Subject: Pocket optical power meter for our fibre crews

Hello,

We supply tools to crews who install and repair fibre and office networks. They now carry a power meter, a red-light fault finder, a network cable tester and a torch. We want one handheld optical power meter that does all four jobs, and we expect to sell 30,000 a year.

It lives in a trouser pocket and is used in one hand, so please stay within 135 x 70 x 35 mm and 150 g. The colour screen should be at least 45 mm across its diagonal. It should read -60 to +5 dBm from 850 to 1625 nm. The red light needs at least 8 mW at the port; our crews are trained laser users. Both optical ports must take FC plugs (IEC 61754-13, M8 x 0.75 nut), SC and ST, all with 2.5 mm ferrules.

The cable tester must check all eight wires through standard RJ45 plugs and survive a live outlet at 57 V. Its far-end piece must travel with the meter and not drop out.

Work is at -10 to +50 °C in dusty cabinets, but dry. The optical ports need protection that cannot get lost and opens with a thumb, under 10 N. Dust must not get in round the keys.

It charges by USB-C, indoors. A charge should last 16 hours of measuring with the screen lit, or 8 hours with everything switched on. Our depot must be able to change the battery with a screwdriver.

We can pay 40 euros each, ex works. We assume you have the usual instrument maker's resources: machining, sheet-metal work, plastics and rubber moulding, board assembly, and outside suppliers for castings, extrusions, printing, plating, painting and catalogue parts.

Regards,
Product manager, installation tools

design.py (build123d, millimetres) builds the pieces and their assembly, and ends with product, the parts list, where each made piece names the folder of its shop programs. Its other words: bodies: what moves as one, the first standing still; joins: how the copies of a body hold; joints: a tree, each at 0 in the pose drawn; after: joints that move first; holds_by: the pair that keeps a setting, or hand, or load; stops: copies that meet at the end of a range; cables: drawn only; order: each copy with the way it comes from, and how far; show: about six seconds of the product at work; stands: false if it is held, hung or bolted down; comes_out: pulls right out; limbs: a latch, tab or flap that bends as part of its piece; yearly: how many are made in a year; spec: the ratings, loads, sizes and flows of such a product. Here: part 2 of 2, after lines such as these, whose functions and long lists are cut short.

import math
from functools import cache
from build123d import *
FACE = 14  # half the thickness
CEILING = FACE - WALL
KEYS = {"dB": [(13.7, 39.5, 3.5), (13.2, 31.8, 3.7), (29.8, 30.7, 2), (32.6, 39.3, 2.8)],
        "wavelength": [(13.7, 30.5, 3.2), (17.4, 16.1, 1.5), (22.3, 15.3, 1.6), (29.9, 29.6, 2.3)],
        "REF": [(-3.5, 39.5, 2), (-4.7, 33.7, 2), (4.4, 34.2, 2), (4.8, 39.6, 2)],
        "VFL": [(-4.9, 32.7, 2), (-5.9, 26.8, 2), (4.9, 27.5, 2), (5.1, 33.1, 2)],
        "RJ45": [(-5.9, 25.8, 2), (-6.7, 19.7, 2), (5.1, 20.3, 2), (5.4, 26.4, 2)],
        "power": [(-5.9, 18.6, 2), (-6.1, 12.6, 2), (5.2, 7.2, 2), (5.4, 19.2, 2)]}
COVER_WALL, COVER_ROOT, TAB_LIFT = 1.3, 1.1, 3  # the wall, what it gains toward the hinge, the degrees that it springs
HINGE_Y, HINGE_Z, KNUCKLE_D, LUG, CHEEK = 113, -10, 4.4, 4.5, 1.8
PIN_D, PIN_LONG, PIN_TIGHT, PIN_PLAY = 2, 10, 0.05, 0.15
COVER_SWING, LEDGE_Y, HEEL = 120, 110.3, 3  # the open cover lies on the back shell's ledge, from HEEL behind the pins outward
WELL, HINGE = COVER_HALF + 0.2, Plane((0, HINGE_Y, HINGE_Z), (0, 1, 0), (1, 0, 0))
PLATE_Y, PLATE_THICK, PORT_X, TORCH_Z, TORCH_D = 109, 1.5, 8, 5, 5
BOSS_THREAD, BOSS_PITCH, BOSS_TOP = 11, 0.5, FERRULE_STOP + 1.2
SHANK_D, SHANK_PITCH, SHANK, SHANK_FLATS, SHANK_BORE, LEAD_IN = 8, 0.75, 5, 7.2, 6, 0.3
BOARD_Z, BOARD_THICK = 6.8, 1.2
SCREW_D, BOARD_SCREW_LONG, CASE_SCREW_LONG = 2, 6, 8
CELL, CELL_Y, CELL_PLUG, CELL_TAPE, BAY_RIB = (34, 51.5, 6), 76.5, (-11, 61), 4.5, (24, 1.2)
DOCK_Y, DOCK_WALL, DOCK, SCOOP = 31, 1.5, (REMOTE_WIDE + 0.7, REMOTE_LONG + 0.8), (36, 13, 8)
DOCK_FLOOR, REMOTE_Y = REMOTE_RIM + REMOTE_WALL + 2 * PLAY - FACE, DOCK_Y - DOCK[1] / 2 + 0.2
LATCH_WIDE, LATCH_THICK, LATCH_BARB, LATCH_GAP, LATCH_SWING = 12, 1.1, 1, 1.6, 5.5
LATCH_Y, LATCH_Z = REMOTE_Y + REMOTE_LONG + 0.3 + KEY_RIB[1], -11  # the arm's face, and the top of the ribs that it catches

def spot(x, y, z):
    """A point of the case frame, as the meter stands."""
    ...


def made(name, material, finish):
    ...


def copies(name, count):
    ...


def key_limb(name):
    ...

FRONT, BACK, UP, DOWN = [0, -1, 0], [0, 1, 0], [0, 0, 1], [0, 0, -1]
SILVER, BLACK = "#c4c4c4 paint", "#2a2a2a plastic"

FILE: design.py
product = {
    "name": "Handheld optical power meter",
    "yearly": 30000,

    "pieces": {
        **made("Front shell", "ABS", SILVER), **made("Back shell", "ABS", SILVER), **made("Port cover", "ABS", SILVER),
        **made("Fascia", "ABS", BLACK), **made("Lens", "acrylic", "clear"), **made("Grip", "ABS", BLACK),
        **made("Keypad", "silicone", "#e87505 plastic"), **made("Foam frame", "foam", "black foam"), **made("Port plate", "ABS", BLACK),
        **made("Meter receptacle", "brass C360", "nickel"), **made("Locator receptacle", "brass C360", "nickel"),
        **made("FC barrel", "brass C360", "nickel"), **made("Diode holder", "brass C360", "nickel"),
        **made("Port bracket", "brass C260", "tin"), **made("Screen can", "steel DC01", "tin"),
        **made("Main board", "FR4", "green"), **made("Remote board", "FR4", "green"),
        **made("Remote case", "ABS", BLACK), **made("Remote lid", "ABS", BLACK),
        "Carbon pill": {"bought": "conductive carbon pill 3 x 0.5", "material": "silicone", "finish": "black rubber", "grams": 0.01},
        "Display": {"bought": "2.0 inch TFT display 176 x 220 with LED backlight and flex tail, 3.3 V 0.1 W", "material": "glass", "finish": "#dfe7ff plastic", "grams": 10},
        "RJ45 jack": {"bought": "RJ45 jack 8P8C, side entry, through-hole", "material": "PA6", "finish": "black plastic", "grams": 2.5},
        "Photodiode": {"bought": "InGaAs photodiode 800 to 1700 nm, 1 mm, TO-46 without tab, with case lead, leads 13.5 long", "material": "steel", "finish": "gold", "grams": 0.3},
        "Laser module": {"bought": "coaxial laser module 650 nm 10 mW with monitor diode, aligned and welded to a 2.5 mm receptacle with split sleeve, "
                                   "cathode on the case, 2.3 V 35 mA, 50 mA at most", "material": "stainless steel", "finish": "steel", "grams": 1.5},
        "Ceramic sleeve": {"bought": "zirconia split sleeve for 2.5 mm ferrules, 3.2 x 5", "material": "ceramic", "finish": "white", "grams": 0.1},
        "Torch LED": {"bought": "white LED 5 mm, 3 V 20 mA, formed leads", "material": "epoxy", "finish": "clear", "grams": 0.3},
        "Cell": {"bought": "lithium polymer pouch cell 603450, 3.7 V, 1200 mAh, with protection board, 10k NTC thermistor, three leads and plug", "material": "foil pouch, lithium polymer", "finish": "silver foil", "grams": 22},
        "Panel nut": {"bought": "thin panel nut M8x0.75, hexagon 10, 2 thick, brass", "material": "brass", "finish": "nickel", "grams": 0.7,
                      "threads": [{"male": False, "d": SHANK_D, "pitch": SHANK_PITCH, "from": [0, 0, 0], "to": [0, 0, 2]}]},
        "Board screw": {"bought": f"TAPPING {SCREW_D}x{BOARD_SCREW_LONG}"}, "Case screw": {"bought": f"TAPPING {SCREW_D}x{CASE_SCREW_LONG}"},
        "Hinge pin": {"bought": f"grooved pin {PIN_D} x {PIN_LONG}, half-length grooves, ISO 8745", "material": "stainless steel 303", "finish": "steel", "grams": 0.25},
    },
    "bodies": {"case": ["Front shell-1"], "cover": ["Port cover-1"], "remote": ["Remote case-1", "Remote lid-1", "Remote board-1", "RJ45 jack-2"],
               "meter barrel": ["FC barrel-1"], "locator barrel": ["FC barrel-2"]},
    "joins": [["Fascia-1", "Front shell-1", "glue"], ["Lens-1", "Fascia-1", "glue"],
              ["Cell-1", "Back shell-1", "glue"],  # double-sided tape that peels for a new cell
              ["Foam frame-1", "Main board-1", "glue"], ["Foam frame-1", "Display-1", "glue"], ["Foam frame-2", "Front shell-1", "glue"],  # self-adhesive
              ["Diode holder-1", "Meter receptacle-1", "press"], ["Photodiode-1", "Diode holder-1", "glue"],
              ["Laser module-1", "Locator receptacle-1", "glue"], ["Torch LED-1", "Port plate-1", "glue"],
              *[[part, "Main board-1", "solder"] for part in ("Display-1", "RJ45 jack-1", "Photodiode-1", "Laser module-1", "Torch LED-1", "Port bracket-1", "Screen can-1")],
              *[[pill, "Keypad-1", "overmould"] for pill in copies("Carbon pill", 6)], *[[pin, "Back shell-1", "press"] for pin in copies("Hinge pin", 2)],
              ["RJ45 jack-2", "Remote board-1", "solder"], ["Remote lid-1", "Remote case-1", "glue"]],
    "joints": [{"name": "cover", "type": "hinge", "on": "case", "moves": "cover", "at": spot(0, HINGE_Y, HINGE_Z), "axis": [-1, 0, 0], "range": [0, COVER_SWING],
                "after": {"cover tab": TAB_LIFT}, "holds_by": ["cover tab", "Front shell-1"]},
               {"name": "remote", "type": "slide", "on": "case", "moves": "remote", "at": spot(0, DOCK_Y, 0), "axis": BACK, "range": [0, 20], "comes_out": True,
                "after": {"dock latch": LATCH_SWING}, "holds_by": ["dock latch", "Remote case-1"]},
               *[{"name": name, "type": "screw", "on": "case", "moves": name, "at": spot(x, PLATE_Y, 0), "axis": UP, "pitch": BOSS_PITCH, "range": [0, 6 * 360],
                  "comes_out": True, "after": {"cover tab": TAB_LIFT, "cover": COVER_SWING}} for name, x in (("meter barrel", PORT_X), ("locator barrel", -PORT_X))]],
    "stops": [{"joint": "cover", "at": 0, "between": ["cover tab", "Front shell-1"]}, {"joint": "cover", "at": COVER_SWING, "between": ["Port cover-1", "Back shell-1"]},
              {"joint": "remote", "at": 0, "between": ["Remote case-1", "Back shell-1"]}, {"joint": "dock latch", "at": LATCH_SWING, "between": ["dock latch", "Back shell-1"]}],
    "limbs": [*map(key_limb, KEYS),
              {"name": "cover tab", "of": "Port cover-1", "box": [[-WELL, PLATE_Y, -1], [WELL, 122, FACE + 1]], "at": spot(0, 120, -1), "axis": [-1, 0, 0], "range": [0, TAB_LIFT]},
              {"name": "dock latch", "of": "Back shell-1", "box": [[-LATCH_WIDE / 2 - 1, LATCH_Y - LATCH_BARB - 0.3, -FACE - 1], [LATCH_WIDE / 2 + 1, LATCH_Y + 2, DOCK_FLOOR - 0.1]],
               "at": spot(0, LATCH_Y + LATCH_THICK / 2, DOCK_FLOOR), "axis": [1, 0, 0], "range": [0, LATCH_SWING]}],

    # The cell's leads, without their plug and the slack that lets the case open
    "cables": [{"d": 1.2, "finish": f"{colour} rubber", "through": [["case", spot(x, CELL_Y - CELL[1] / 2, CELL[2] / 2 - CEILING), DOWN],
                                                                   ["case", spot(x, CELL_Y - CELL[1] / 2 - 2.5, -3), FRONT], ["case", spot(x, CELL_PLUG[1] - 4, BOARD_Z - 2.7), UP]]}
               for colour, x in (("red", CELL_PLUG[0] + 2), ("black", CELL_PLUG[0]), ("yellow", CELL_PLUG[0] - 2))],
    "order": [
        {"group": "detector", "steps": [{"put": ["Meter receptacle-1"]}, {"put": ["Ceramic sleeve-1"], "from": DOWN, "travel": 15}, {"put": ["Diode holder-1"], "from": DOWN, "travel": 10}]},
        {"group": "ports", "steps": [{"put": ["Port plate-1"]}, {"put": ["@detector"], "from": UP, "travel": 15}, {"put": ["Locator receptacle-1"], "from": UP, "travel": 15},
                                     {"put": ["Port bracket-1"], "from": DOWN, "travel": 10},
                                     {"put": copies("Panel nut", 2), "from": DOWN, "travel": 10},  # each locked with a drop of varnish
                                     {"put": ["Photodiode-1", "Laser module-1", "Torch LED-1"], "from": DOWN, "travel": 15}, {"put": copies("FC barrel", 2), "from": UP, "travel": 10}]},
        {"group": "electronics", "steps": [{"put": ["Main board-1"]}, {"put": ["RJ45 jack-1"], "from": BACK, "travel": 10}, {"put": ["@ports"], "from": BACK, "travel": 30},
                                           {"put": ["Screen can-1"], "from": BACK, "travel": 15},
                                           {"put": ["Foam frame-1"], "from": FRONT, "travel": 10}, {"put": ["Display-1"], "from": FRONT, "travel": 10}]},
        # The pills are laid in the mould, not pushed in afterwards
        {"group": "keys", "steps": [{"put": ["Keypad-1"]}, {"put": copies("Carbon pill", 6), "from": BACK, "travel": 5}]},
        {"group": "back", "steps": [{"put": ["Back shell-1"]}, {"put": ["Cell-1"], "from": FRONT, "travel": 20}]},
        {"group": "remote board", "steps": [{"put": ["Remote board-1"]}, {"put": ["RJ45 jack-2"], "from": BACK, "travel": 10}]},
        {"group": "remote", "steps": [{"put": ["Remote case-1"]}, {"put": ["@remote board"], "from": BACK, "travel": 20}, {"put": ["Remote lid-1"], "from": BACK, "travel": 10}]},
        {"put": ["Front shell-1"]}, {"put": ["Fascia-1"], "from": FRONT, "travel": 10}, {"put": ["Lens-1"], "from": FRONT, "travel": 10},
        {"put": ["Foam frame-2"], "from": BACK, "travel": 30}, {"put": ["@keys"], "from": BACK, "travel": 30}, {"put": ["@electronics"], "from": BACK, "travel": 30},
        {"put": copies("Board screw", 4), "from": BACK, "travel": 25}, {"put": copies("Grip", 2), "from": BACK, "travel": 30},
        {"put": ["@back"], "from": BACK, "travel": 30}, {"put": copies("Case screw", 4), "from": BACK, "travel": 20}, {"put": ["Port cover-1"], "from": UP, "travel": 15},
        {"put": ["Hinge pin-1"], "from": [1, 0, 0], "travel": 15}, {"put": ["Hinge pin-2"], "from": [-1, 0, 0], "travel": 15}, {"put": ["@remote"], "from": BACK, "travel": 20}],
    "show": [{"move": {"cover tab": TAB_LIFT}, "seconds": 0.3}, {"move": {"cover": COVER_SWING}, "seconds": 1.5}, {"move": {"cover tab": 0, "power key": 1}, "seconds": 0.4},
             {"light": True, "seconds": 1}, {"move": {"power key": 0, "wavelength key": 1}, "seconds": 0.6}, {"move": {"wavelength key": 0, "VFL key": 1}, "seconds": 0.6},
             {"move": {"VFL key": 0}, "seconds": 1}],
    "stands": False,
    # Watts and hours are for measuring with the screen lit; laser and torch on as well take 0.37 W, for 11 hours
    "spec": {"size": [61, 31, 121], "grams": 129, "volts": 3.7, "watts": 0.15, "run_hours": 20,
             "mates": [["RJ45 jack-1", "RJ45 jack"], ["FC barrel-1", "M8x0.75"], ["FC barrel-2", "M8x0.75"]]},
}
